**Adapter from a 25-pin serial port to 9-pin serial equipment**

**Who needs it**
- Technicians and office users who join 25-way modems, and printers and instruments wired like them, to 9-pin RS-232 cables and computers.
- A passive adapter: a 25-pin plug with all its pins at one end, a 9-contact socket at the other.

**Must fit**
- Mating faces to IEC 60807-3. Plug opening 38.96 x 8.36 mm, 5.9 deep; socket nose 16.33 x 7.90, 6.07 deep. Contact pitch 2.77, rows 2.84 apart, pins 1.0.
- Lock centres 47.04 and 24.99 mm, threads 4-40 UNC.
- The 25-way equipment has fixed 4-40 nuts, 5.9 mm tall. Its nose is 7.90 high and up to 6.30 long.
- The 9-pin end takes a cable with 4-40 screws. It must also go on a computer's port with fixed nuts, 5.9 mm tall.
- Wiring, 9-pin to 25-pin: 1-8, 2-3, 3-2, 4-20, 5-7, 6-6, 7-4, 8-5, 9-22. Screen carried from shell to shell.

**Targets**
- At most 62 mm wide, 17 thick and 70 long, so that neighbouring ports stay usable.
- At most 55 g.
- Locks to the 25-way equipment by fingers alone, up to 0.3 N m, with no loose parts at that end.
- Withstands mating at 3.3 N a contact, and a 100 N tug on a cable screwed to the 9-pin end.
- 300 matings.
- Signals up to 15 V, a few milliamperes.
- Indoors, 0 to 50 °C. Insulators at the mating faces to UL 94 V-0.

**Business**
- 200,000 a year.
- Factory cost at most 2.00 dollars.

**Who makes it**
- We are a connector maker.
- We have no line for assembling circuit boards, and our moulds have no unscrewing cores.

## Design

**What the two ports demand**

The mating faces are fixed, so the work lies in holding them, wiring them and locking them. At 3.3 N a contact, the plug sees 25 x 3.3 = 83 N and the socket 9 x 3.3 = 30 N, pushing and pulling. The cable's tug puts 50 N on each lock at the 9-pin end. None of this may reach a solder joint.

The metal flanges are 12.55 mm high, and the larger is 53.04 wide. Within 17 x 62 that leaves 2.2 mm above and below and 4.5 at each side. The faces and locks stand out about 12 mm together, so some 58 mm of the length remains for everything between them.

**One rigid block**

A short cable between two hoods would be easy to wire, but two hoods with strain reliefs don't fit in 70 mm. A circuit board between the connectors would be short, but we have no line for it. I choose nine soldered wires in a rigid block.

A zinc housing would screen well. With a 1.5 mm wall over about 45 cm² it weighs 45 g, and the plug's two shells and 25 pins add about 10 g. That uses up the 55 g before the socket and screws are counted. A plastic case in two halves is light, but needs fasteners and handling. The cost aim favours a body moulded over the finished wiring, which also locks the connectors in. Aluminium foil gives the screen.

The flange faces stand 49.6 mm apart, and the body is 55.8 wide and 15.2 thick. The wire that moves furthest sideways, from pin 2 to contact 3, shifts 13.9 mm. The wires cross at four heights 1 mm apart, which suits their 0.9 diameter; 28 AWG is ample for milliamperes.

**Keeping force off the solder**

Each connector is a sandwich: front shell, insulator, retainer, back shell. A contact's collar or shoulder sits between insulator and retainer. A push goes into the retainer and back shell, a pull into the insulator and front shell.

The shells are drawn from 0.5 mm steel strip and nickel plated. Insulators and retainers are moulded in flame-retardant, glass-filled PBT, with draft along the contacts. Contact tails are pressed into the retainers one by one through a lead-in. The press fit is meant to stand them straight and keep later melt out of the mating side.

The pins are headed brass, flashed with gold over nickel. For the nine socket contacts, a turned and slotted sleeve would have to be cut piece by piece, 1.8 million times a year. A flat fork blanked from 0.4 mm phosphor bronze comes off the press in its final shape, so cost decides for the fork. Its tines are 0.5 wide and 6.0 long from root to contact point. A 1.0 pin opens each by 0.19, so the force is 3EI x 0.19/L³ = 1.2 N.

**Earthing without loose springs**

The plug's shell has eight dimples above and two deeper ones below. They leave 7.81 for a nose of 7.90, so the long walls bow and press on it. The insulator lies 0.4 behind the flange. Even a 6.30 nose only just touches it when the 5.9 deep shell reaches the equipment's flange, where the screws clamp metal on metal. That leaves nothing for tolerance, so the insulator has to be sunk further. A wire joins the two back shells, and the foil laps 3 mm over each.

**A lock that gets out of the way**

The equipment's nuts reach the plug's flange as it goes home, so a screw standing out must be able to retreat. Each thumbscrew stands 4.0 mm out and slides back 4.5. Its 2.845 thread then meets a 2.63 bore that only the 2.43 shank passes, and so it stays captive.

The screw is headed steel with a rolled thread, hardened. Its knob is moulded on a knurled tail. Polycarbonate would make a hard clear knob, but the plasticiser in the body cracks it, so the knob is PVC too. The knob is 6.7 across and clears the body's flank by 0.37; behind that the body tapers away and makes room for fingers.

**The 9-pin end has two kinds of partner**

A cable needs nuts here; a computer's port brings its own. With fixed nuts on both sides the flanges would stay 5.9 + 6.2 = 12.1 apart. Pins that reach 5.2 would then end 6.9 before our flange, beyond the forks' tips at 5.1. So our nuts are jack posts that unscrew. Without them the port's nuts stop on a 0.3 rim, 6.2 from our flange, and the pins pass the contact points by 3.4.

The posts need a strong thread behind the flange. Threads moulded in plastic are out without unscrewing cores, so brass rivet nuts pass through both flanges. Their heads, 5.6 across behind 4.4 barrels, are buried in the body.

**Two mouldings, one inside the other**

Moulding the body straight on loose wires would push them about and load the joints. A polyethylene core goes round them first, at low pressure. It is 8.8 thick and follows the body's outline. Two 3 mm holes through core and foil let the body's melt tie its upper and lower faces together.

The body is a hard grade of plasticised PVC, cheap and suited to 50 °C. It parts at half height with 1 degree of draft. Slides mask both mating faces, and their pins form the screw bores and seal the rivet nuts. The cover is about 2 mm on taper and neck and 2.7 to 3.1 over the core's faces. Sunk panels take a label and give grip.

**Order of assembly**

1. Lay the plug's retainer in its back shell, press in the pins, add the insulator and the front shell, and roll the eyelets.
2. Build the socket likewise and rivet it with the rivet nuts.
3. Solder nine signal wires and the ground wire; test.
4. Mould the core, wrap the foil, mould the body.
5. Mould the knobs on the screws and drive the screws through their tight bores.
6. Screw in the posts and test again.

Wire and foil are bought; the rest is made.

**Check against the brief**

- Mating faces, centres, threads and wiring: met as dimensioned, but the plug's insulator must still be sunk further to leave room for tolerance.
- Size: met, 55.8 x 15.2 x 61.7 mm, posts included.
- Mass: estimated at 46 g; to be weighed.
- Finger lock: met for travel. Captivity rests on 0.11 a side of thread behind the soft bore; to be tested. At 0.3 N m the knurl's bond sees about 2.5 MPa from the torque, and the clamp adds about 2.8 along the screw. The clamp force is about 270 N (friction 0.2 in the thread, 0.3 under the knob), or 9 MPa on average over the PVC seat, and more along its parting line, from which the seat falls away at 1 degree. The seat will creep, and the screw may need tightening again; to be tested. A metal sleeve from flange to knob must take the clamp instead; it isn't in the model yet. The 4.0 tip gives only 3.6 of full thread.
- Computer's port: it mates, but the posts must come out with a spanner, and contact friction alone then holds that end. This stays open: the buyer must say whether an unlocked end will do there. If not, that end needs screws of its own.
- Mating at 3.3 N a contact: to be tested. The plug's insulator sees about 20 MPa in bending. For a lasting load I estimate 97 N against 83, a thin margin. The shell's grip adds to the pull, and a lip only 0.3 wide holds the plug's flange. Both parts must be worked out for the full pull, and thickened or widened if they fall short.
- 100 N tug: not shown yet. For a straight pull at room temperature, the lasting strength of the chosen PVC must be set against the stresses below; a sideways one, or one at 50 °C, is to be tested. The stud's neck sees 50/4.64 = 11 MPa, the PVC at the buried heads 100/18.8 = 5.3, the body's neck about 1, and the PVC under each knob up to 50/29 = 1.7 on top of the clamp's 9.
- 300 matings and 0 to 50 °C: to be tested.
- 15 V signals: met; the wires are insulated and held apart by the core.
- V-0: met by the grade of the insulators; core and body aren't covered.
- Cost: not costed, so the 2.00 dollars aren't shown; parts, moulding and soldering must be priced before release. Blanked forks, drawn shells and a body without fasteners serve it.
- Sealing: at the loose end of moulding tolerance some pins won't be tight in the retainer. The collars still hold them, but the core's melt may creep past; to be watched at try-out. The press of 0.015 must first be reworked to outlast that tolerance.

design.py (build123d, millimetres) builds the pieces and their assembly, and ends with product, the parts list, where each made piece names the folder of its shop programs. Its other words: bodies: what moves as one, the first standing still; joins: how the copies of a body hold; joints: a tree, each at 0 in the pose drawn; flexible: thin and springy; stops: copies that meet at the end of a range; order: each copy with the way it comes from, and how far; show: about six seconds of the product at work; comes_out: pulls right out; in_place: wound, tied or threaded where it sits; yearly: how many are made in a year; spec: the ratings, loads, sizes and flows of such a product.

FILE: design.py
"""Moulded serial adapter: 25-pin D-subminiature plug to 9-pin socket."""
from functools import cache
from math import radians, sqrt, tan
from types import SimpleNamespace

from build123d import *


# Mating faces to IEC 60807-3: DB-25 plug (w, h inside its shell) and DE-9 socket (w, h outside its shell).
# A connector's origin is the middle of its flange's front; +z points to its partner, +y to the D's wide side.
PITCH, ROW_GAP, D_SLOPE = 2.77, 2.84, 10
FLANGE_H, FLANGE_R, MOUNT_HOLE = 12.55, 1, 3.05
THREAD_D, THREAD_PITCH, TAP_DRILL = 2.845, 0.635, 2.3  # 4-40 UNC
SHEET, BEND_R = 0.5, 0.3
DRAFT = 1
PLAY, FIT, LOOSE = 0.05, 0.1, 0.15  # room a side: at contacts and flange edges, where a moulding is located, where it only passes
# bore, back, window: how far the shell's inside, the back shell's outside and its opening lie outside the D.
PLUG = SimpleNamespace(ways=25, w=38.96, h=8.36, r=2.6, depth=5.9, flange=53.04, centres=47.04,
                       bore=0, back=1.17, window=-1)
SOCKET = SimpleNamespace(ways=9, w=16.33, h=7.9, r=2.5, depth=6.07, flange=30.81, centres=24.99,
                         bore=-SHEET, back=1.3, window=-0.9)

# Behind the flange's front: the insulator's back, the back shell's end, the retainer's end, the tails' end
SPLIT, BACK_END, BOSS_END, TAIL_END = 2.4, 5, 5.6, 8.3
# Each contact's tail is pressed into its retainer, which stands it straight and shuts the core's melt out.
PIN_TIGHT, FORK_TIGHT, LEAD_IN_L, LEAD_IN_ANGLE = 0.015, 0.03, 1.2, 7

# Plug
DIMPLES, DIMPLE_PITCH, DIMPLE_W, DIMPLE_L, DIMPLE_AT = 8, 3.8, 1.8, 2.2, 2.5
# The lower dimples stand in the middle of their wall, where it springs. The rows leave 7.81, and press on the partner's shell of 7.90.
DIMPLE_DEPTH, LOWER_DIMPLES, LOWER_DIMPLE_DEPTH, CREST = 0.2, 2, 0.35, 0.4
EYELET_HOLE, EYELET_RIM_D, EYELET_RIM_H = 4.25, 4.9, 0.3
# The insulator's face lies FACE_SUNK behind the flange. The partner's nose (6.05 to 6.30) doesn't bottom on it, so the screws draw
# the shell's mouth on to the partner's flange, which earths it too.
FACE_SUNK, FACE_LAP = 0.4, 0.4
PIN_D, PIN_TIP = 1, 5.2  # size 20 contact
COLLAR_D, COLLAR_L, CUP_D, CUP_BORE, CUP_DEPTH = 2, 0.6, 1.5, 1, 2.3

# Socket. A 1.0 pin spreads each tine of a fork by 0.2, and the tine presses on it with about 1.2 N.
FORK_T, FORK_W, FORK_SHOULDER, FORK_TAIL, FORK_R = 0.4, 2.1, 3.3, 1.8, 0.12
FORK_TIP, FORK_ROOT, FORK_SLOT, FORK_GAP, FORK_MOUTH, FORK_LEAD = 5.1, -1.6, 1.1, 0.6, 1.3, 0.7
FORK_ROOM_T, FORK_ROOM_W, FORK_ROOM_MOUTH, PIN_ROOM_D = 0.65, 2.8, 0.95, 1.35
ENTRY_D, FUNNEL_D, NOSE_WINDOW = 1.15, 1.9, -1
# The nuts are 4-40 jack posts. They unscrew from two rivet nuts, for a port that has posts of its own.
NUT_FLATS, NUT_H, NUT_CHAMFER, NUT_TURN = 4.77, 5.9, 0.3, 30
NUT_BORE_L, NUT_THREAD_L, STUD_L, STUD_NECK_L = 5.1, 4.1, 4.75, 0.65
RIVET_FLATS, RIVET_HOLE_R, RIVET_RIM_D, RIVET_RIM_H, RIVET_MOUTH_D = 3.7, 0.25, 4.7, 0.3, 2.9
RIVET_D, RIVET_END, RIVET_THREAD_END, ANCHOR_D, ANCHOR_L = 4.4, 6, 5.4, 5.6, 1.8

# Body: y runs from the plug's flange to the socket's, z = 0 is the parting.
LENGTH, HEIGHT, EDGE_R, OVERLAP = 49.6, 15.2, 0.3, 1.5
RIM, RIM_LAP = 0.5, 0.3
PLUG_EAR_W, PLUG_EAR_END, EAR_R = 55.8, 3.5, 1.8
HUMP_W, HUMP_END, HUMP_R = 43.4, 7.3, 3
PLATE_W, PLATE_R, TAPER_START, TAPER_END = 39.6, 1, 10.4, 34.2
NECK_W, BULGE_W, BULGE_H, BULGE_START = 10.2, 18, 13, 20
BLOCK_W, BLOCK_START, BLOCK_R = 21.4, 41.5, 1.5
SOCKET_EAR_W, SOCKET_EAR_START = 33.6, 45.8
SCREW_BOSS_D, SCREW_SEAT_D, NUT_BOSS_D, NUT_BOSS_START = 8.6, 7.8, 7.2, 42.6
LABEL_W, LABEL_START, LABEL_END, PANEL_DEPTH, PANEL_R = 29.4, 2.7, 9.8, 0.4, 0.8
GRIP_W, GRIP_START, GRIP_END, GRIP_SLOPE = 27.2, 13.4, 30.2, 31
BARS, BAR_START, BAR_PITCH, BAR_L, BAR_MARGIN = 3, 15.4, 5, 2.8, 2.2
NECK_PANEL_W, NECK_PANEL_DEPTH = 7.6, 0.15

# Thumbscrews: z = 0 is the knob's bearing face. The tip stands SCREW_OUT before the flange.
SCREW_OUT, SCREW_THREAD_L, SCREW_POINT_D = 4, 4.6, 2.1
SCREW_TIP = -HUMP_END - SCREW_OUT
SCREW_TRAVEL, SHANK_D, KEEPER_D, CONE_START = 4.5, 2.43, 2.63, 0.7
KNURL_D, KNURL_START, KNURL_END, GROOVE_D = 3.4, 1.5, 10.5, 2.8
GROOVES = [(3.4, 0.5), (6, 1.4), (8.6, 0.5)]  # middle, width
KNOB_D, KNOB_L, KNOB_R, KNOB_DRAFT = 6.7, 12.5, 1.2, 0.6
FLUTES, FLUTE_R, FLUTE_DEPTH = 8, 1, 0.2

# Core, as rows of y, width and corner radius. It follows the body, about 2 inside its flanks and 3 inside its faces
CORE_H, CORE_TAILS, CORE_NECK = 8.8, (36, 3), (13.6, 4)
CORE_ROWS = [(BACK_END, 38.6, 3), (7, *CORE_TAILS), (9, *CORE_TAILS), (27.4, *CORE_NECK), (41.5, *CORE_NECK), (LENGTH - BACK_END, 16, 3)]
# Where no wire runs, two holes pass through core and foil. The body's melt fills them, and ties its two faces together.
CORE_HOLES, CORE_HOLE_D = [(10.5, 13.5), (8.7, 18.5)], 3
FOIL_T, FOIL_LAP = 0.1, 3
WIRE_D, WIRE_LEAD, WIRE_RAMP, WIRE_CROSSED, WIRE_BEND_R = 0.9, 1, 4.5, 32, 2
SHIELD_WIRE_X, SHIELD_WIRE_Z, SHIELD_WIRE_HEIGHT = PITCH, -3.55, -1.5
# RS-232 modem wiring. Signal: socket contact, plug pin, height at which the wire crosses the others.
WIRING = {"DCD": (1, 8, 1.5), "RXD": (2, 3, -0.5), "TXD": (3, 2, 0.5), "DTR": (4, 20, -0.5), "GND": (5, 7, 0.5),
          "DSR": (6, 6, -1.5), "RTS": (7, 4, -0.5), "CTS": (8, 5, -0.5), "RI": (9, 22, -1.5)}

PLUG_AT = Location(Plane.XZ)
SOCKET_AT = Location(Plane((0, LENGTH, 0), x_dir=(-1, 0, 0), z_dir=(0, 1, 0)))


def ways(c):
    """Contact places in the order of their numbers; a socket counts the other way round."""
    way = 1 if c is PLUG else -1
    rows = ((c.ways // 2 + 1, ROW_GAP / 2), (c.ways // 2, -ROW_GAP / 2))
    return [(way * (k - (n - 1) / 2) * PITCH, y) for n, y in rows for k in range(n)]


def mounts(c):
    return [(-c.centres / 2, 0), (c.centres / 2, 0)]


def d_face(c, grow, z=0):
    """The connector's D, grown all round."""
    x, y = c.w / 2 - c.r, c.h / 2 - c.r
    narrow = x - 2 * y * tan(radians(D_SLOPE))
    with BuildSketch(Plane.XY.offset(z)) as d:
        Polygon((-narrow, -y), (narrow, -y), (x, y), (-x, y), align=None)
        offset(amount=c.r + grow)
    return d.sketch


def d_cup(c, grow, z0, z1, round_r, flange=0):
    """A solid D from z0 to z1, rounded at z1; a flange of that thickness may lie beyond z0."""
    up = 1 if z1 > z0 else -1
    with BuildPart() as cup:
        extrude(d_face(c, grow, z0), z1 - z0, dir=(0, 0, 1))
        if round_r:
            fillet(cup.faces().sort_by(Axis.Z)[-1 if up > 0 else 0].edges(), round_r)
        if flange:
            with BuildSketch(Plane.XY.offset(z0)):
                RectangleRounded(c.flange, FLANGE_H, FLANGE_R)
            extrude(amount=-up * flange)
            seat = cup.faces().filter_by(Plane.XY).sort_by(Axis.Z)[1]
            fillet(seat.inner_wires()[0].edges(), BEND_R)
    return cup.part


def drawn_shell(c, bore, z0, z1, window=None):
    """A flanged D of sheet from the flange's free face z0 to z1, open or with a lip round a window."""
    t = SHEET if z1 > z0 else -SHEET
    lip = window is not None
    with BuildPart() as shell:
        add(d_cup(c, bore + SHEET, z0 + t, z1, lip * (BEND_R + SHEET), SHEET))
        add(d_cup(c, bore, z0, z1 - lip * t, lip * BEND_R), mode=Mode.SUBTRACT)
        face = shell.faces().sort_by(Axis.Z)[0 if t > 0 else -1]
        fillet(face.inner_wires()[0].edges(), BEND_R + SHEET)
        if lip:
            extrude(d_face(c, window, z1), -t, dir=(0, 0, 1), mode=Mode.SUBTRACT)
    return shell.part


def dimple(y, depth, z):
    """A wedge under the face at y, from z on; its long ramp faces the shell's mouth."""
    with BuildPart() as wedge:
        with BuildSketch(Plane.YZ):
            Polygon((y, z), (y, z + DIMPLE_L), (y - depth, z + CREST), align=None)
        extrude(amount=DIMPLE_W / 2, both=True)
    return wedge.part


def collared_shell(collar):
    """The plug shell as it leaves the die, with a straight collar behind each screw hole."""
    with BuildPart() as shell:
        add(drawn_shell(PLUG, PLUG.bore, -SHEET, PLUG.depth))
        with Locations(*[(x, y, -SHEET - collar / 2) for x, y in mounts(PLUG)]):
            Cylinder(MOUNT_HOLE / 2 + SHEET, collar)
            Hole(MOUNT_HOLE / 2)
        fillet(shell.edges(Select.LAST).filter_by(GeomType.CIRCLE).group_by(Axis.Z)[-1], BEND_R)
    return shell.part


def make_plug_shell():
    with BuildPart() as shell:
        add(collared_shell(SHEET))
        # The collars are rolled over the back shell as eyelets
        with Locations(*[(x, y, -2 * SHEET - EYELET_RIM_H / 2) for x, y in mounts(PLUG)]):
            Cylinder(EYELET_RIM_D / 2, EYELET_RIM_H)
            Hole(MOUNT_HOLE / 2)
        for count, depth, turn in ((DIMPLES, DIMPLE_DEPTH, 0), (LOWER_DIMPLES, LOWER_DIMPLE_DEPTH, 180)):
            with GridLocations(DIMPLE_PITCH, 0, count, 1), Locations(Rot(Z=turn)):
                add(dimple(PLUG.h / 2, depth, DIMPLE_AT))
                add(dimple(PLUG.h / 2 + SHEET, depth, DIMPLE_AT), mode=Mode.SUBTRACT)
    return shell.part


def rivet_hole(turn):
    """A hexagon, which keeps the rivet nut from turning."""
    with BuildSketch() as hole:
        RegularPolygon(RIVET_FLATS / 2, 6, major_radius=False, rotation=turn)
        fillet(vertices(), RIVET_HOLE_R)
    return hole.sketch


def pierced_shell(c, bore, z1, window, hole):
    with BuildPart() as shell:
        add(drawn_shell(c, bore, -SHEET, z1, window))
        with BuildSketch():
            with Locations(*mounts(c)):
                add(hole)
        extrude(amount=-2 * SHEET, mode=Mode.SUBTRACT)
    return shell.part


def make_socket_shell():
    return pierced_shell(SOCKET, SOCKET.bore, SOCKET.depth, NOSE_WINDOW, rivet_hole(NUT_TURN))


def make_plug_back_shell():
    return pierced_shell(PLUG, PLUG.back - SHEET, -BACK_END, PLUG.window, Circle(EYELET_HOLE / 2))


def make_socket_back_shell():
    return pierced_shell(SOCKET, SOCKET.back - SHEET, -BACK_END, SOCKET.window, rivet_hole(NUT_TURN))


def make_plug_insulator():
    with BuildPart() as plate:
        extrude(d_face(PLUG, PLUG.back - SHEET - FIT, -SPLIT), SPLIT - SHEET, taper=DRAFT)
        extrude(d_face(PLUG, PLUG.bore + FACE_LAP, -SHEET), SHEET - FACE_SUNK)
        # The retainer places the pins, and the insulator goes over all of them at once. Its holes are ISO 273 medium
        with Locations(*[Pos(x, y, -SPLIT) * Rot(X=180) for x, y in ways(PLUG)]):
            CounterBoreHole(PIN_D / 2 + FIT, COLLAR_D / 2 + FIT, COLLAR_L + FIT)
    return plate.part


def fork_room():
    """A slot for the tines to spread in, a bore for the pin and a seat for the shoulder, flared to lead the tines in."""
    with BuildPart() as room:
        with BuildSketch(Plane.XY.offset(-SPLIT)):
            Rectangle(FORK_ROOM_T, FORK_ROOM_W)
        extrude(amount=SPLIT + FORK_TIP + FIT, taper=DRAFT / 2)
        with BuildSketch(Plane.XY.offset(-SPLIT)):
            Circle(PIN_ROOM_D / 2)
        extrude(amount=SPLIT + FORK_TIP + FIT, taper=DRAFT / 2)
        with BuildSketch(Plane.XZ):
            mouth, throat, floor = FORK_ROOM_MOUTH / 2, FORK_ROOM_T / 2, COLLAR_L + FIT - SPLIT
            Polygon((-mouth, -SPLIT), (mouth, -SPLIT), (throat, floor), (-throat, floor), align=None)
        extrude(amount=FORK_SHOULDER / 2 + PLAY, both=True)
    return room.part


def make_socket_insulator():
    nose_end = SOCKET.depth - SHEET - FIT
    with BuildPart() as block:
        extrude(d_face(SOCKET, SOCKET.back - SHEET - LOOSE, -SPLIT), SPLIT - SHEET, taper=DRAFT)
        extrude(d_face(SOCKET, SOCKET.bore - FIT, -SHEET), nose_end + SHEET, taper=DRAFT)
        extrude(d_face(SOCKET, NOSE_WINDOW - FIT, nose_end), SOCKET.depth - nose_end)
        with Locations(*ways(SOCKET)):
            add(fork_room(), mode=Mode.SUBTRACT)
        with Locations(*[(x, y, SOCKET.depth) for x, y in ways(SOCKET)]):
            CounterSinkHole(ENTRY_D / 2, FUNNEL_D / 2, counter_sink_angle=90)
    return block.part


def retainer(c, hole):
    with BuildPart() as plate:
        extrude(d_face(c, c.back - SHEET - LOOSE, -SPLIT), SPLIT + SHEET - BACK_END, taper=DRAFT)
        chamfer(plate.faces().sort_by(Axis.Z)[0].edges(), BEND_R)
        extrude(d_face(c, c.window - LOOSE, SHEET - BACK_END), BACK_END - SHEET - BOSS_END)
        with BuildSketch(Plane.XY.offset(-SPLIT - LEAD_IN_L)) as holes:
            with Locations(*ways(c)):
                add(hole)
        extrude(amount=SPLIT + LEAD_IN_L - BOSS_END, mode=Mode.SUBTRACT)
        extrude(holes.sketch, LEAD_IN_L, taper=-LEAD_IN_ANGLE, mode=Mode.SUBTRACT)
    return plate.part


def make_plug_retainer():
    return retainer(PLUG, Circle((CUP_D - PIN_TIGHT) / 2))


def make_socket_retainer():
    return retainer(SOCKET, Rectangle(FORK_T - FORK_TIGHT, FORK_TAIL - FORK_TIGHT))


def make_pin():
    with BuildPart() as pin:
        with BuildSketch(Plane.XZ):
            with BuildLine():
                side = Polyline((0, PIN_TIP), (0, -TAIL_END), (CUP_D / 2, -TAIL_END), (CUP_D / 2, -SPLIT), (COLLAR_D / 2, -SPLIT),
                                (COLLAR_D / 2, COLLAR_L - SPLIT), (PIN_D / 2, COLLAR_L - SPLIT), (PIN_D / 2, PIN_TIP - PIN_D / 2))
                TangentArc(side @ 1, side @ 0, tangent=(0, 1))
            make_face()
        revolve(axis=Axis.Z)
        with Locations((0, 0, -TAIL_END)):  # solder cup
            Hole(CUP_BORE / 2, CUP_DEPTH)
    return pin.part


def fork_outline():
    """The socket contact as (across, along): solder notch, tail, shoulder, tine with its lead-in and contact point."""
    half = [(CUP_BORE / 2, CUP_DEPTH - TAIL_END), (CUP_BORE / 2, -TAIL_END), (FORK_TAIL / 2, -TAIL_END), (FORK_TAIL / 2, -SPLIT),
            (FORK_SHOULDER / 2, -SPLIT), (FORK_SHOULDER / 2, COLLAR_L - SPLIT), (FORK_W / 2, COLLAR_L - SPLIT), (FORK_W / 2, FORK_TIP),
            (FORK_MOUTH / 2, FORK_TIP), (FORK_GAP / 2, FORK_TIP - FORK_LEAD), (FORK_SLOT / 2, FORK_TIP - 2 * FORK_LEAD), (FORK_SLOT / 2, FORK_ROOT)]
    return half + [(-u, v) for u, v in half[::-1]]


def make_socket_contact():
    with BuildPart() as fork:
        with BuildSketch(Plane.YZ):
            Polygon(*fork_outline(), align=None)
            fillet(vertices(), FORK_R)
        extrude(amount=FORK_T / 2, both=True)
    return fork.part


def screw_end(d, tip, end):
    """The pointed end of a screw of diameter d, as (r, z)."""
    return [(0, tip), (SCREW_POINT_D / 2, tip), (d / 2, tip + (d - SCREW_POINT_D) / 2), (d / 2, end)]


def nut_profile():
    """The jack post's hexagon and bore as (r, z), from the root of its stud."""
    corner, floor = NUT_FLATS / sqrt(3), NUT_H - NUT_BORE_L
    return [(SHANK_D / 2, 0), (corner, 0), (corner, NUT_H - NUT_CHAMFER), (corner - NUT_CHAMFER, NUT_H),
            (TAP_DRILL / 2, NUT_H), (TAP_DRILL / 2, floor), (0, floor - 0.3 * TAP_DRILL)]


def make_nut():
    with BuildPart() as nut:
        with BuildSketch(Plane.XZ):
            Polygon(*screw_end(THREAD_D, -STUD_L, -STUD_NECK_L), (SHANK_D / 2, -STUD_NECK_L), *nut_profile(), align=None)
        revolve(axis=Axis.Z)
        with BuildSketch(Plane.XY.offset(-STUD_L)):
            RegularPolygon(NUT_FLATS / 2, 6, major_radius=False)
        extrude(amount=NUT_H + STUD_L, mode=Mode.INTERSECT)
        with Locations((0, 0, NUT_H)):
            CounterSinkHole(THREAD_D / 2, MOUNT_HOLE / 2, NUT_THREAD_L, 90)
    return nut.part


def rivet_back():
    """A rivet nut behind the flanges: its barrel, and the head that anchors the socket in the body's boss."""
    with BuildPart() as back:
        with Locations((0, 0, -RIVET_END)):
            Cylinder(RIVET_D / 2, RIVET_END - 2 * SHEET, align=(Align.CENTER, Align.CENTER, Align.MIN))
            Cylinder(ANCHOR_D / 2, ANCHOR_L, align=(Align.CENTER, Align.CENTER, Align.MIN))
    return back.part


def rivet_nut(shank, lip_d, lip_h):
    """The thread stops short of the back, where a plain bore is left for the body mould's pin to seal in."""
    with BuildPart() as nut:
        add(rivet_back())
        extrude(shank, -2 * SHEET)
        with Locations((0, 0, lip_h / 2)):
            Cylinder(lip_d / 2, lip_h)
        with Locations((0, 0, lip_h)):
            Hole(TAP_DRILL / 2)
            CounterBoreHole(THREAD_D / 2, RIVET_MOUTH_D / 2, lip_h + SHEET, lip_h + RIVET_THREAD_END)
    return nut.part


def make_rivet_nut():  # its lip is rolled over the socket shell's flange
    return rivet_nut(rivet_hole(0), RIVET_RIM_D, RIVET_RIM_H)


def make_thumbscrew():
    """4-40 thread, slim shank, and a knurled tail whose grooves key the knob."""
    # The rolled diamond knurl, which carries the knob's torque, is drawn plain
    thread_end = SCREW_TIP + SCREW_THREAD_L
    side = [(SHANK_D, thread_end), (SHANK_D, CONE_START), (KNURL_D, KNURL_START), (KNURL_D, KNURL_END), (0, KNURL_END)]
    with BuildPart() as screw:
        with BuildSketch(Plane.XZ):
            Polygon(*screw_end(THREAD_D, SCREW_TIP, thread_end), *[(d / 2, z) for d, z in side], align=None)
            for z, width in GROOVES:
                with Locations((KNURL_D / 2, z)):
                    Rectangle(KNURL_D - GROOVE_D, width, mode=Mode.SUBTRACT)
        revolve(axis=Axis.Z)
    return screw.part


def make_knob():
    with BuildPart() as knob:
        with BuildSketch():
            Circle(KNOB_D / 2)
        extrude(amount=KNOB_L, taper=KNOB_DRAFT)
        fillet(knob.edges().sort_by(Axis.Z)[-1], KNOB_R)
        with PolarLocations(KNOB_D / 2 + FLUTE_R - FLUTE_DEPTH, FLUTES, 180 / FLUTES), Locations(Rot(Y=-KNOB_DRAFT)):
            Cylinder(FLUTE_R, 3 * KNOB_L, mode=Mode.SUBTRACT)
        add(make_thumbscrew(), mode=Mode.SUBTRACT)
    return knob.part


def lead(start, end, height):
    """A wire that leaves the plug straight, crosses the others at its own height, and runs straight along the neck."""
    y0, y1 = TAIL_END + WIRE_LEAD, LENGTH - TAIL_END - WIRE_LEAD
    across = [(start.X + (end.X - start.X) * (y - y0) / (WIRE_CROSSED - y0), y, height) for y in (y0 + WIRE_RAMP, WIRE_CROSSED)]
    with BuildPart() as wire:
        with BuildLine() as path:
            FilletPolyline(start, (start.X, y0, start.Z), *across, (end.X, y1, end.Z), end, radius=WIRE_BEND_R)
        with BuildSketch(Plane(start, z_dir=(0, 1, 0))):
            Circle(WIRE_D / 2)  # conductor, insulation and soldered ends at one diameter
        sweep(path=path.wire())
    return wire.part


def make_wire(signal):
    contact, pin, height = WIRING[signal]
    start = PLUG_AT * Pos(*ways(PLUG)[pin - 1], CUP_DEPTH - TAIL_END)
    end = SOCKET_AT * Pos(*ways(SOCKET)[contact - 1], CUP_DEPTH - TAIL_END)
    return lead(start.position, end.position, height)


def make_shield_wire():
    # Its stripped ends are bent over and soldered flat on the back shells; they are drawn butting on them
    return lead(*[Vector(SHIELD_WIRE_X, y, SHIELD_WIRE_Z) for y in (BACK_END, LENGTH - BACK_END)], SHIELD_WIRE_HEIGHT)


def wiring():
    """All that the core is moulded round: the retainers' bosses, the tails with their solder, and the wires."""
    with BuildPart() as loom:
        for c, at in ((PLUG, PLUG_AT), (SOCKET, SOCKET_AT)):
            add(at * d_cup(c, c.window - LOOSE, -BACK_END, -BOSS_END, 0))
        # The melt runs into the sixteen unwired cups; they are drawn empty
        with Locations(PLUG_AT), Locations(*ways(PLUG)), Locations((0, 0, -(BOSS_END + TAIL_END) / 2)):
            Cylinder(CUP_D / 2, TAIL_END - BOSS_END)
        with Locations(SOCKET_AT), Locations(*ways(SOCKET)), Locations((0, 0, -(BOSS_END + TAIL_END) / 2)):
            Box(FORK_T, FORK_TAIL, TAIL_END - BOSS_END)
        add([make_shield_wire(), *map(make_wire, WIRING)])
    return loom.part

def core_form(grow):
    with BuildPart() as form:
        for y, w, r in CORE_ROWS:
            with BuildSketch(Plane.XZ.offset(-y)):
                RectangleRounded(w + 2 * grow, CORE_H + 2 * grow, r + grow)
        loft(ruled=True)
        with BuildSketch():
            with Locations(*CORE_HOLES):
                Circle(CORE_HOLE_D / 2)
        extrude(amount=CORE_H, both=True, taper=-DRAFT, mode=Mode.SUBTRACT)
    return form.part


def make_core():
    with BuildPart() as core:
        add(core_form(0))
        add(wiring(), mode=Mode.SUBTRACT)
    return core.part


@cache
def wrapped(grow):
    """The core and the ends of both back shells, grown all round."""
    with BuildPart() as form:
        add(core_form(grow))
        for c, at in ((PLUG, PLUG_AT), (SOCKET, SOCKET_AT)):
            add(at * d_cup(c, c.back + grow, FOIL_LAP - BACK_END, -BACK_END - grow, BEND_R + SHEET + grow))
    return form.part


def make_foil():
    # Tape in overlapping turns is drawn as one skin
    with BuildPart() as foil:
        add(wrapped(FOIL_T))
        add(wrapped(0), mode=Mode.SUBTRACT)
    return foil.part


def boss(y0, d0, y1, d1):
    """The upper half of a round boss along y, with drafted ends."""
    with BuildPart() as half:
        with BuildSketch():
            Polygon((0, y0), (d0 / 2, y0), (d1 / 2, y1), (0, y1), align=None)
        revolve(axis=Axis.Y, revolution_arc=-180)
        draft(half.faces().filter_by(Axis.Y), Plane.XY, DRAFT)
        fillet(half.edges().filter_by(GeomType.LINE, reverse=True), EDGE_R)
    return half.part


def body_block(width, y0, y1, r):
    """The upper half of a drafted block with rounded shoulders."""
    with BuildPart() as block:
        with Locations((0, (y0 + y1) / 2, HEIGHT / 4)):
            Box(width, y1 - y0, HEIGHT / 2)
        draft(block.faces().filter_by(Axis.Z, reverse=True), Plane.XY, DRAFT)
        fillet(block.edges().filter_by(Axis.Y).group_by(Axis.Z)[-1], r)
        ends = block.faces().sort_by(Axis.Y)
        fillet([e for e in ends[0].edges() + ends[-1].edges() if e.center().Z > EDGE_R], EDGE_R)
    return block.part


def trapezium(width, y0, y1):
    end = width / 2 - (y1 - y0) * tan(radians(GRIP_SLOPE))
    return [(-width / 2, y0), (width / 2, y0), (end, y1), (-end, y1)]


def body_form():
    """The outside of the body."""
    top = Plane.XY.offset(HEIGHT / 2)
    side = [(PLATE_W / 2, OVERLAP), (PLATE_W / 2, TAPER_START), (NECK_W / 2, TAPER_END), (NECK_W / 2, BLOCK_START + OVERLAP)]
    with BuildPart() as form:
        # Tapered plate and neck
        with BuildSketch():
            Polygon(*side, *[(-x, y) for x, y in side[::-1]], align=None)
        extrude(amount=HEIGHT / 2)
        draft(form.faces().filter_by(Axis.Z, reverse=True), Plane.XY, DRAFT)
        fillet(form.edges().group_by(Axis.Z)[-1].filter_by(Axis.X, reverse=True), PLATE_R)
        # At each end a flange, a cover for the back shell and two bosses
        add(body_block(PLUG_EAR_W, -RIM, PLUG_EAR_END, EAR_R))
        add(body_block(HUMP_W, OVERLAP, HUMP_END, HUMP_R))
        add(body_block(BLOCK_W, BLOCK_START, LENGTH - OVERLAP, BLOCK_R))
        add(body_block(SOCKET_EAR_W, SOCKET_EAR_START, LENGTH + RIM, EAR_R))
        with Locations(*mounts(PLUG)):
            add(boss(PLUG_EAR_END - OVERLAP, SCREW_BOSS_D, HUMP_END, SCREW_SEAT_D))
        with Locations(*mounts(SOCKET)):
            add(boss(NUT_BOSS_START, NUT_BOSS_D, LENGTH - OVERLAP, NUT_BOSS_D))
        # Label panel, grip panel with its bars, neck panel
        with BuildSketch(top):
            with Locations((0, (LABEL_START + LABEL_END) / 2)):
                Rectangle(LABEL_W, LABEL_END - LABEL_START)
            Polygon(*trapezium(GRIP_W, GRIP_START, GRIP_END), align=None)
            fillet(vertices(), PANEL_R)
            for k in range(BARS):
                y = BAR_START + k * BAR_PITCH
                width = GRIP_W - 2 * (BAR_MARGIN + (y - GRIP_START) * tan(radians(GRIP_SLOPE)))
                Polygon(*trapezium(width, y, y + BAR_L), align=None, mode=Mode.SUBTRACT)
        extrude(amount=-PANEL_DEPTH, mode=Mode.SUBTRACT)
        with BuildSketch(top):
            with Locations((0, (TAPER_END + BLOCK_START) / 2)):
                RectangleRounded(NECK_PANEL_W, BLOCK_START - TAPER_END, EDGE_R)
        extrude(amount=-NECK_PANEL_DEPTH, mode=Mode.SUBTRACT)
        mirror(about=Plane.XY)
        # Round sides of the neck
        with BuildSketch(Plane.XZ.offset(-BULGE_START)):
            SlotOverall(BULGE_W, BULGE_H)
        extrude(amount=BULGE_START - BLOCK_START - OVERLAP)
    return form.part


def rear_form(c):
    """A connector from its flange's front backward, as the body meets it."""
    with BuildPart() as form:
        add(d_cup(c, c.back, -2 * SHEET, -BACK_END, BEND_R + SHEET, 2 * SHEET))
        with BuildSketch():  # with room for the flanges' trimmed edges
            RectangleRounded(c.flange + 2 * PLAY, FLANGE_H + 2 * PLAY, FLANGE_R + PLAY)
        extrude(amount=-2 * SHEET)
        with Locations(*mounts(c)):
            if c is PLUG:
                with Locations((0, 0, -2 * SHEET - EYELET_RIM_H / 2)):
                    Cylinder(EYELET_RIM_D / 2, EYELET_RIM_H)
            else:
                add(rivet_back())
    return form.part


def rim_opening(c, depth):
    """The raised rim laps over a flange's long edges, which locks the connector in and leaves room for the partner's nuts."""
    with BuildPart() as opening:
        with BuildSketch():
            RectangleRounded(c.flange + 2 * PLAY, FLANGE_H - 2 * RIM_LAP, FLANGE_R + PLAY)
        extrude(amount=depth)
    return opening.part


def screw_bore():
    """Room for the thread to slide back, then the keeper: a bore that only the shank passes."""
    step = SCREW_THREAD_L + SCREW_TRAVEL - SCREW_OUT
    with BuildPart() as bore:
        with BuildSketch():
            Polygon((0, 0), (MOUNT_HOLE / 2, 0), (MOUNT_HOLE / 2, step), (KEEPER_D / 2, step),
                    (KEEPER_D / 2, HUMP_END + OVERLAP), (0, HUMP_END + OVERLAP), align=None)
        revolve(axis=Axis.Y)
    return bore.part


def make_body():
    with BuildPart() as body:
        add(body_form())
        for c, at in ((PLUG, PLUG_AT), (SOCKET, SOCKET_AT)):
            add(at * rim_opening(c, RIM), mode=Mode.SUBTRACT)
            add(at * rear_form(c), mode=Mode.SUBTRACT)
        add(wrapped(FOIL_T), mode=Mode.SUBTRACT)
        with Locations(*mounts(PLUG)):
            add(screw_bore(), mode=Mode.SUBTRACT)
    return body.part


if __name__ == "__main__":
    middle = Location((0, 0, HEIGHT / 2))
    plug, socket = middle * PLUG_AT, middle * SOCKET_AT
    ears = [middle * Location((x, HUMP_END, 0), (-90, 0, 0)) for x, _ in mounts(PLUG)]
    posts = [socket * Location((x, y, 0), NUT_TURN) for x, y in mounts(SOCKET)]
    pin, contact, screw, knob = make_pin(), make_socket_contact(), make_thumbscrew(), make_knob()
    nut, rivet = make_nut(), make_rivet_nut()
    assembly = Compound(children=[
        middle * make_body(),  # Body-1
        middle * make_core(),  # Core-1
        middle * make_foil(),  # Foil shield-1
        plug * make_plug_shell(),  # Plug shell-1
        plug * make_plug_back_shell(),  # Plug back shell-1
        plug * make_plug_insulator(),  # Plug insulator-1
        plug * make_plug_retainer(),  # Plug retainer-1
        *[plug * Pos(x, y) * pin for x, y in ways(PLUG)],  # Pin
        socket * make_socket_shell(),  # Socket shell-1
        socket * make_socket_back_shell(),  # Socket back shell-1
        socket * make_socket_insulator(),  # Socket insulator-1
        socket * make_socket_retainer(),  # Socket retainer-1
        *[socket * Pos(x, y) * contact for x, y in ways(SOCKET)],  # Socket contact
        *[post * rivet for post in posts],  # Rivet nut
        *[post * Pos(Z=RIVET_RIM_H) * nut for post in posts],  # Nut
        middle * make_wire("DCD"),  # DCD wire-1
        middle * make_wire("RXD"),  # RXD wire-1
        middle * make_wire("TXD"),  # TXD wire-1
        middle * make_wire("DTR"),  # DTR wire-1
        middle * make_wire("GND"),  # GND wire-1
        middle * make_wire("DSR"),  # DSR wire-1
        middle * make_wire("RTS"),  # RTS wire-1
        middle * make_wire("CTS"),  # CTS wire-1
        middle * make_wire("RI"),  # RI wire-1
        middle * make_shield_wire(),  # Shield wire-1
        *[ear * screw for ear in ears],  # Thumbscrew
        *[ear * knob for ear in ears],  # Knob
    ])


def made(name, material, finish, **more):
    return {name: {"folder": name.lower().replace(" ", "_"), "material": material, "finish": finish, **more}}


def put(side, *copies, **more):
    return {"put": list(copies), "from": [0, side, 0], "travel": 15, **more}


PINS = [f"Pin-{n + 1}" for n in range(PLUG.ways)]
CONTACTS = [f"Socket contact-{n + 1}" for n in range(SOCKET.ways)]
COLOURS = dict(zip([*WIRING, "Shield"], "brown red orange yellow green blue purple grey white black".split()))
WIRES = [f"{name} wire-1" for name in COLOURS]
BACK_SHELLS = ["Plug back shell-1", "Socket back shell-1"]
IN_CORE = [*PINS, *CONTACTS, *WIRES, "Plug retainer-1", "Socket retainer-1"]
RIVETS = ["Rivet nut-1", "Rivet nut-2"]
IN_BODY = [*BACK_SHELLS, "Plug shell-1", "Socket shell-1", *RIVETS, "Foil shield-1", "Core-1"]
POSTS = [("right post", "Nut-1", SOCKET.centres / 2), ("left post", "Nut-2", -SOCKET.centres / 2)]
SCREWS = [("left", "Thumbscrew-1", "Knob-1", -PLUG.centres / 2), ("right", "Thumbscrew-2", "Knob-2", PLUG.centres / 2)]
SCREW_IN = -round(360 * SCREW_TRAVEL / THREAD_PITCH)
POST_OUT = round(360 * STUD_L / THREAD_PITCH)
PLUG_FORCE, SOCKET_FORCE, TUG = 83, 30, 100  # newtons: mating at the limit of 3.3 a contact, and a tug on the partner's cable

product = {
    "name": "Serial adapter, DB-25 plug to DE-9 socket",
    "yearly": 200000,
    "pieces": {
        **made("Body", "PVC", "#cfcfba plastic"),  # a hard plasticised plug compound, not rigid PVC
        **made("Core", "LDPE", "white plastic"),
        **made("Plug shell", "steel DC01", "nickel", set=True),
        **made("Plug back shell", "steel DC01", "nickel"),
        **made("Plug insulator", "PBT-GF30 V0", "black plastic"),
        **made("Plug retainer", "PBT-GF30 V0", "black plastic"),
        **made("Pin", "brass C260", "gold"),  # pins and contacts: gold flash over nickel
        **made("Socket shell", "steel DC01", "nickel"),
        **made("Socket back shell", "steel DC01", "nickel"),
        **made("Socket insulator", "PBT-GF30 V0", "black plastic"),
        **made("Socket retainer", "PBT-GF30 V0", "black plastic"),
        **made("Socket contact", "phosphor bronze", "gold"),
        **made("Rivet nut", "brass C260", "nickel", set=True,
               threads=[{"male": False, "d": THREAD_D, "pitch": THREAD_PITCH, "from": [0, 0, -SHEET], "to": [0, 0, -RIVET_THREAD_END]}]),
        **made("Nut", "brass C260", "nickel",
               threads=[{"male": True, "d": THREAD_D, "pitch": THREAD_PITCH, "from": [0, 0, -STUD_NECK_L], "to": [0, 0, -STUD_L]}]),
        **made("Thumbscrew", "bolt steel 23MnB4", "nickel"),
        **made("Knob", "PVC", "clear"),  # the body's plasticiser would crack polycarbonate
        "Foil shield": {"bought": "aluminium foil tape 0.1 mm, conductive adhesive", "material": "aluminium 1050-H14",
                        "finish": "aluminium", "flexible": True},
        **{f"{name} wire": {"bought": "hook-up wire 28 AWG, insulated, ends stripped and tinned", "material": "copper",
                            "finish": f"{colour} plastic", "grams": 0.06, "flexible": True} for name, colour in COLOURS.items()},
    },
    "bodies": {"adapter": ["Body-1"], **{f"{side} screw": [screw, knob] for side, screw, knob, _ in SCREWS},
               **{post: [nut] for post, nut, _ in POSTS}},
    "joins": [
        ["Plug shell-1", "Plug back shell-1", "stake"],  # two rolled eyelets
        # Each rivet nut passes through both of the socket's flanges, and so holds the back shell too.
        *[[rivet, "Socket shell-1", "stake"] for rivet in RIVETS],
        *[[pin, "Plug retainer-1", "press"] for pin in PINS],
        *[[contact, "Socket retainer-1", "press"] for contact in CONTACTS],
        # Soft solder, by iron
        *[[f"{name} wire-1", CONTACTS[contact - 1], "solder"] for name, (contact, _, _) in WIRING.items()],
        *[[f"{name} wire-1", PINS[pin - 1], "solder"] for name, (_, pin, _) in WIRING.items()],
        *[["Shield wire-1", shell, "solder"] for shell in BACK_SHELLS],
        *[["Foil shield-1", shell, "glue"] for shell in BACK_SHELLS],
        *[["Core-1", copy, "overmould"] for copy in IN_CORE],
        *[["Body-1", copy, "overmould"] for copy in IN_BODY],
        *[[knob, screw, "overmould"] for _, screw, knob, _ in SCREWS],
    ],
    # A screw turns and slides freely in its ear; only the partner's nut, which isn't drawn, ties the two at 0.635 a turn
    "joints": [{"name": side, "type": "turn-slide", "on": "adapter", "moves": f"{side} screw", "at": [x, HUMP_END, HEIGHT / 2],
                "axis": [0, 1, 0], "range": [0, SCREW_TRAVEL]} for side, _, _, x in SCREWS]
    + [{"name": post, "type": "screw", "on": "adapter", "moves": post, "at": [x, LENGTH, HEIGHT / 2], "axis": [0, 1, 0],
        "pitch": THREAD_PITCH, "range": [0, POST_OUT], "comes_out": True} for post, _, x in POSTS],
    "stops": [{"joint": f"{side}.slide", "at": at, "between": [copy, "Body-1"]}
              for side, screw, knob, _ in SCREWS for at, copy in ((0, knob), (SCREW_TRAVEL, screw))],
    "order": [
        put(-1, "Plug back shell-1"), put(-1, "Plug retainer-1"), put(-1, *PINS), put(-1, "Plug insulator-1"), put(-1, "Plug shell-1"),
        {"group": "socket", "steps": [
            put(1, "Socket back shell-1"), put(1, "Socket retainer-1"), put(1, *CONTACTS), put(1, "Socket insulator-1"),
            put(1, "Socket shell-1"), put(-1, *RIVETS)]},
        # Both connectors lie in a jig, and the wires are laid and soldered one by one, the lowest first
        put(1, *WIRES), put(1, "@socket"),
        # Core, body and knobs have no way in: each is moulded in place
        {"put": ["Core-1"], "from": [0, 0, 1], "travel": HEIGHT},
        {"put": ["Foil shield-1"], "in_place": "wound"},
        {"put": ["Body-1"], "from": [0, 0, 1], "travel": HEIGHT},
        *[{"group": side, "steps": [{"put": [screw]}, put(1, knob)]} for side, screw, knob, _ in SCREWS],
        # Each screw is turned through its keeper and is captive behind it; the groove that it forms there isn't drawn
        *[put(1, f"@{side}", lead=THREAD_PITCH, at=[x, 0, HEIGHT / 2]) for side, _, _, x in SCREWS],
        put(1, "Nut-1", "Nut-2"),
    ],
    # The partner's nuts push both screws back; then each is screwed home.
    "show": [
        {"move": {"left.slide": SCREW_TRAVEL, "right.slide": SCREW_TRAVEL}, "seconds": 1},
        {"move": {"right.slide": 0, "right.turn": SCREW_IN}, "seconds": 2.5},
        {"move": {"left.slide": 0, "left.turn": SCREW_IN}, "seconds": 2.5},
    ],
    "spec": {
        "size": [PLUG_EAR_W, PLUG.depth + LENGTH + RIVET_RIM_H + NUT_H, HEIGHT],
        "volts": 15,  # the highest signal level; there is no supply
        # Each end pulled out, a tug on the posts, and a thumbscrew done up hard. Mating pushes as hard as parting pulls.
        "loads": [{"on": "Plug insulator-1", "newtons": PLUG_FORCE, "way": [0, -1, 0]},
                  {"on": "Socket insulator-1", "newtons": SOCKET_FORCE, "way": [0, 1, 0]},
                  *[{"on": nut, "newtons": TUG / 2, "way": [0, 1, 0]} for _, nut, _ in POSTS],
                  {"joint": "right.turn", "newton_metres": 0.3}],
    },
}
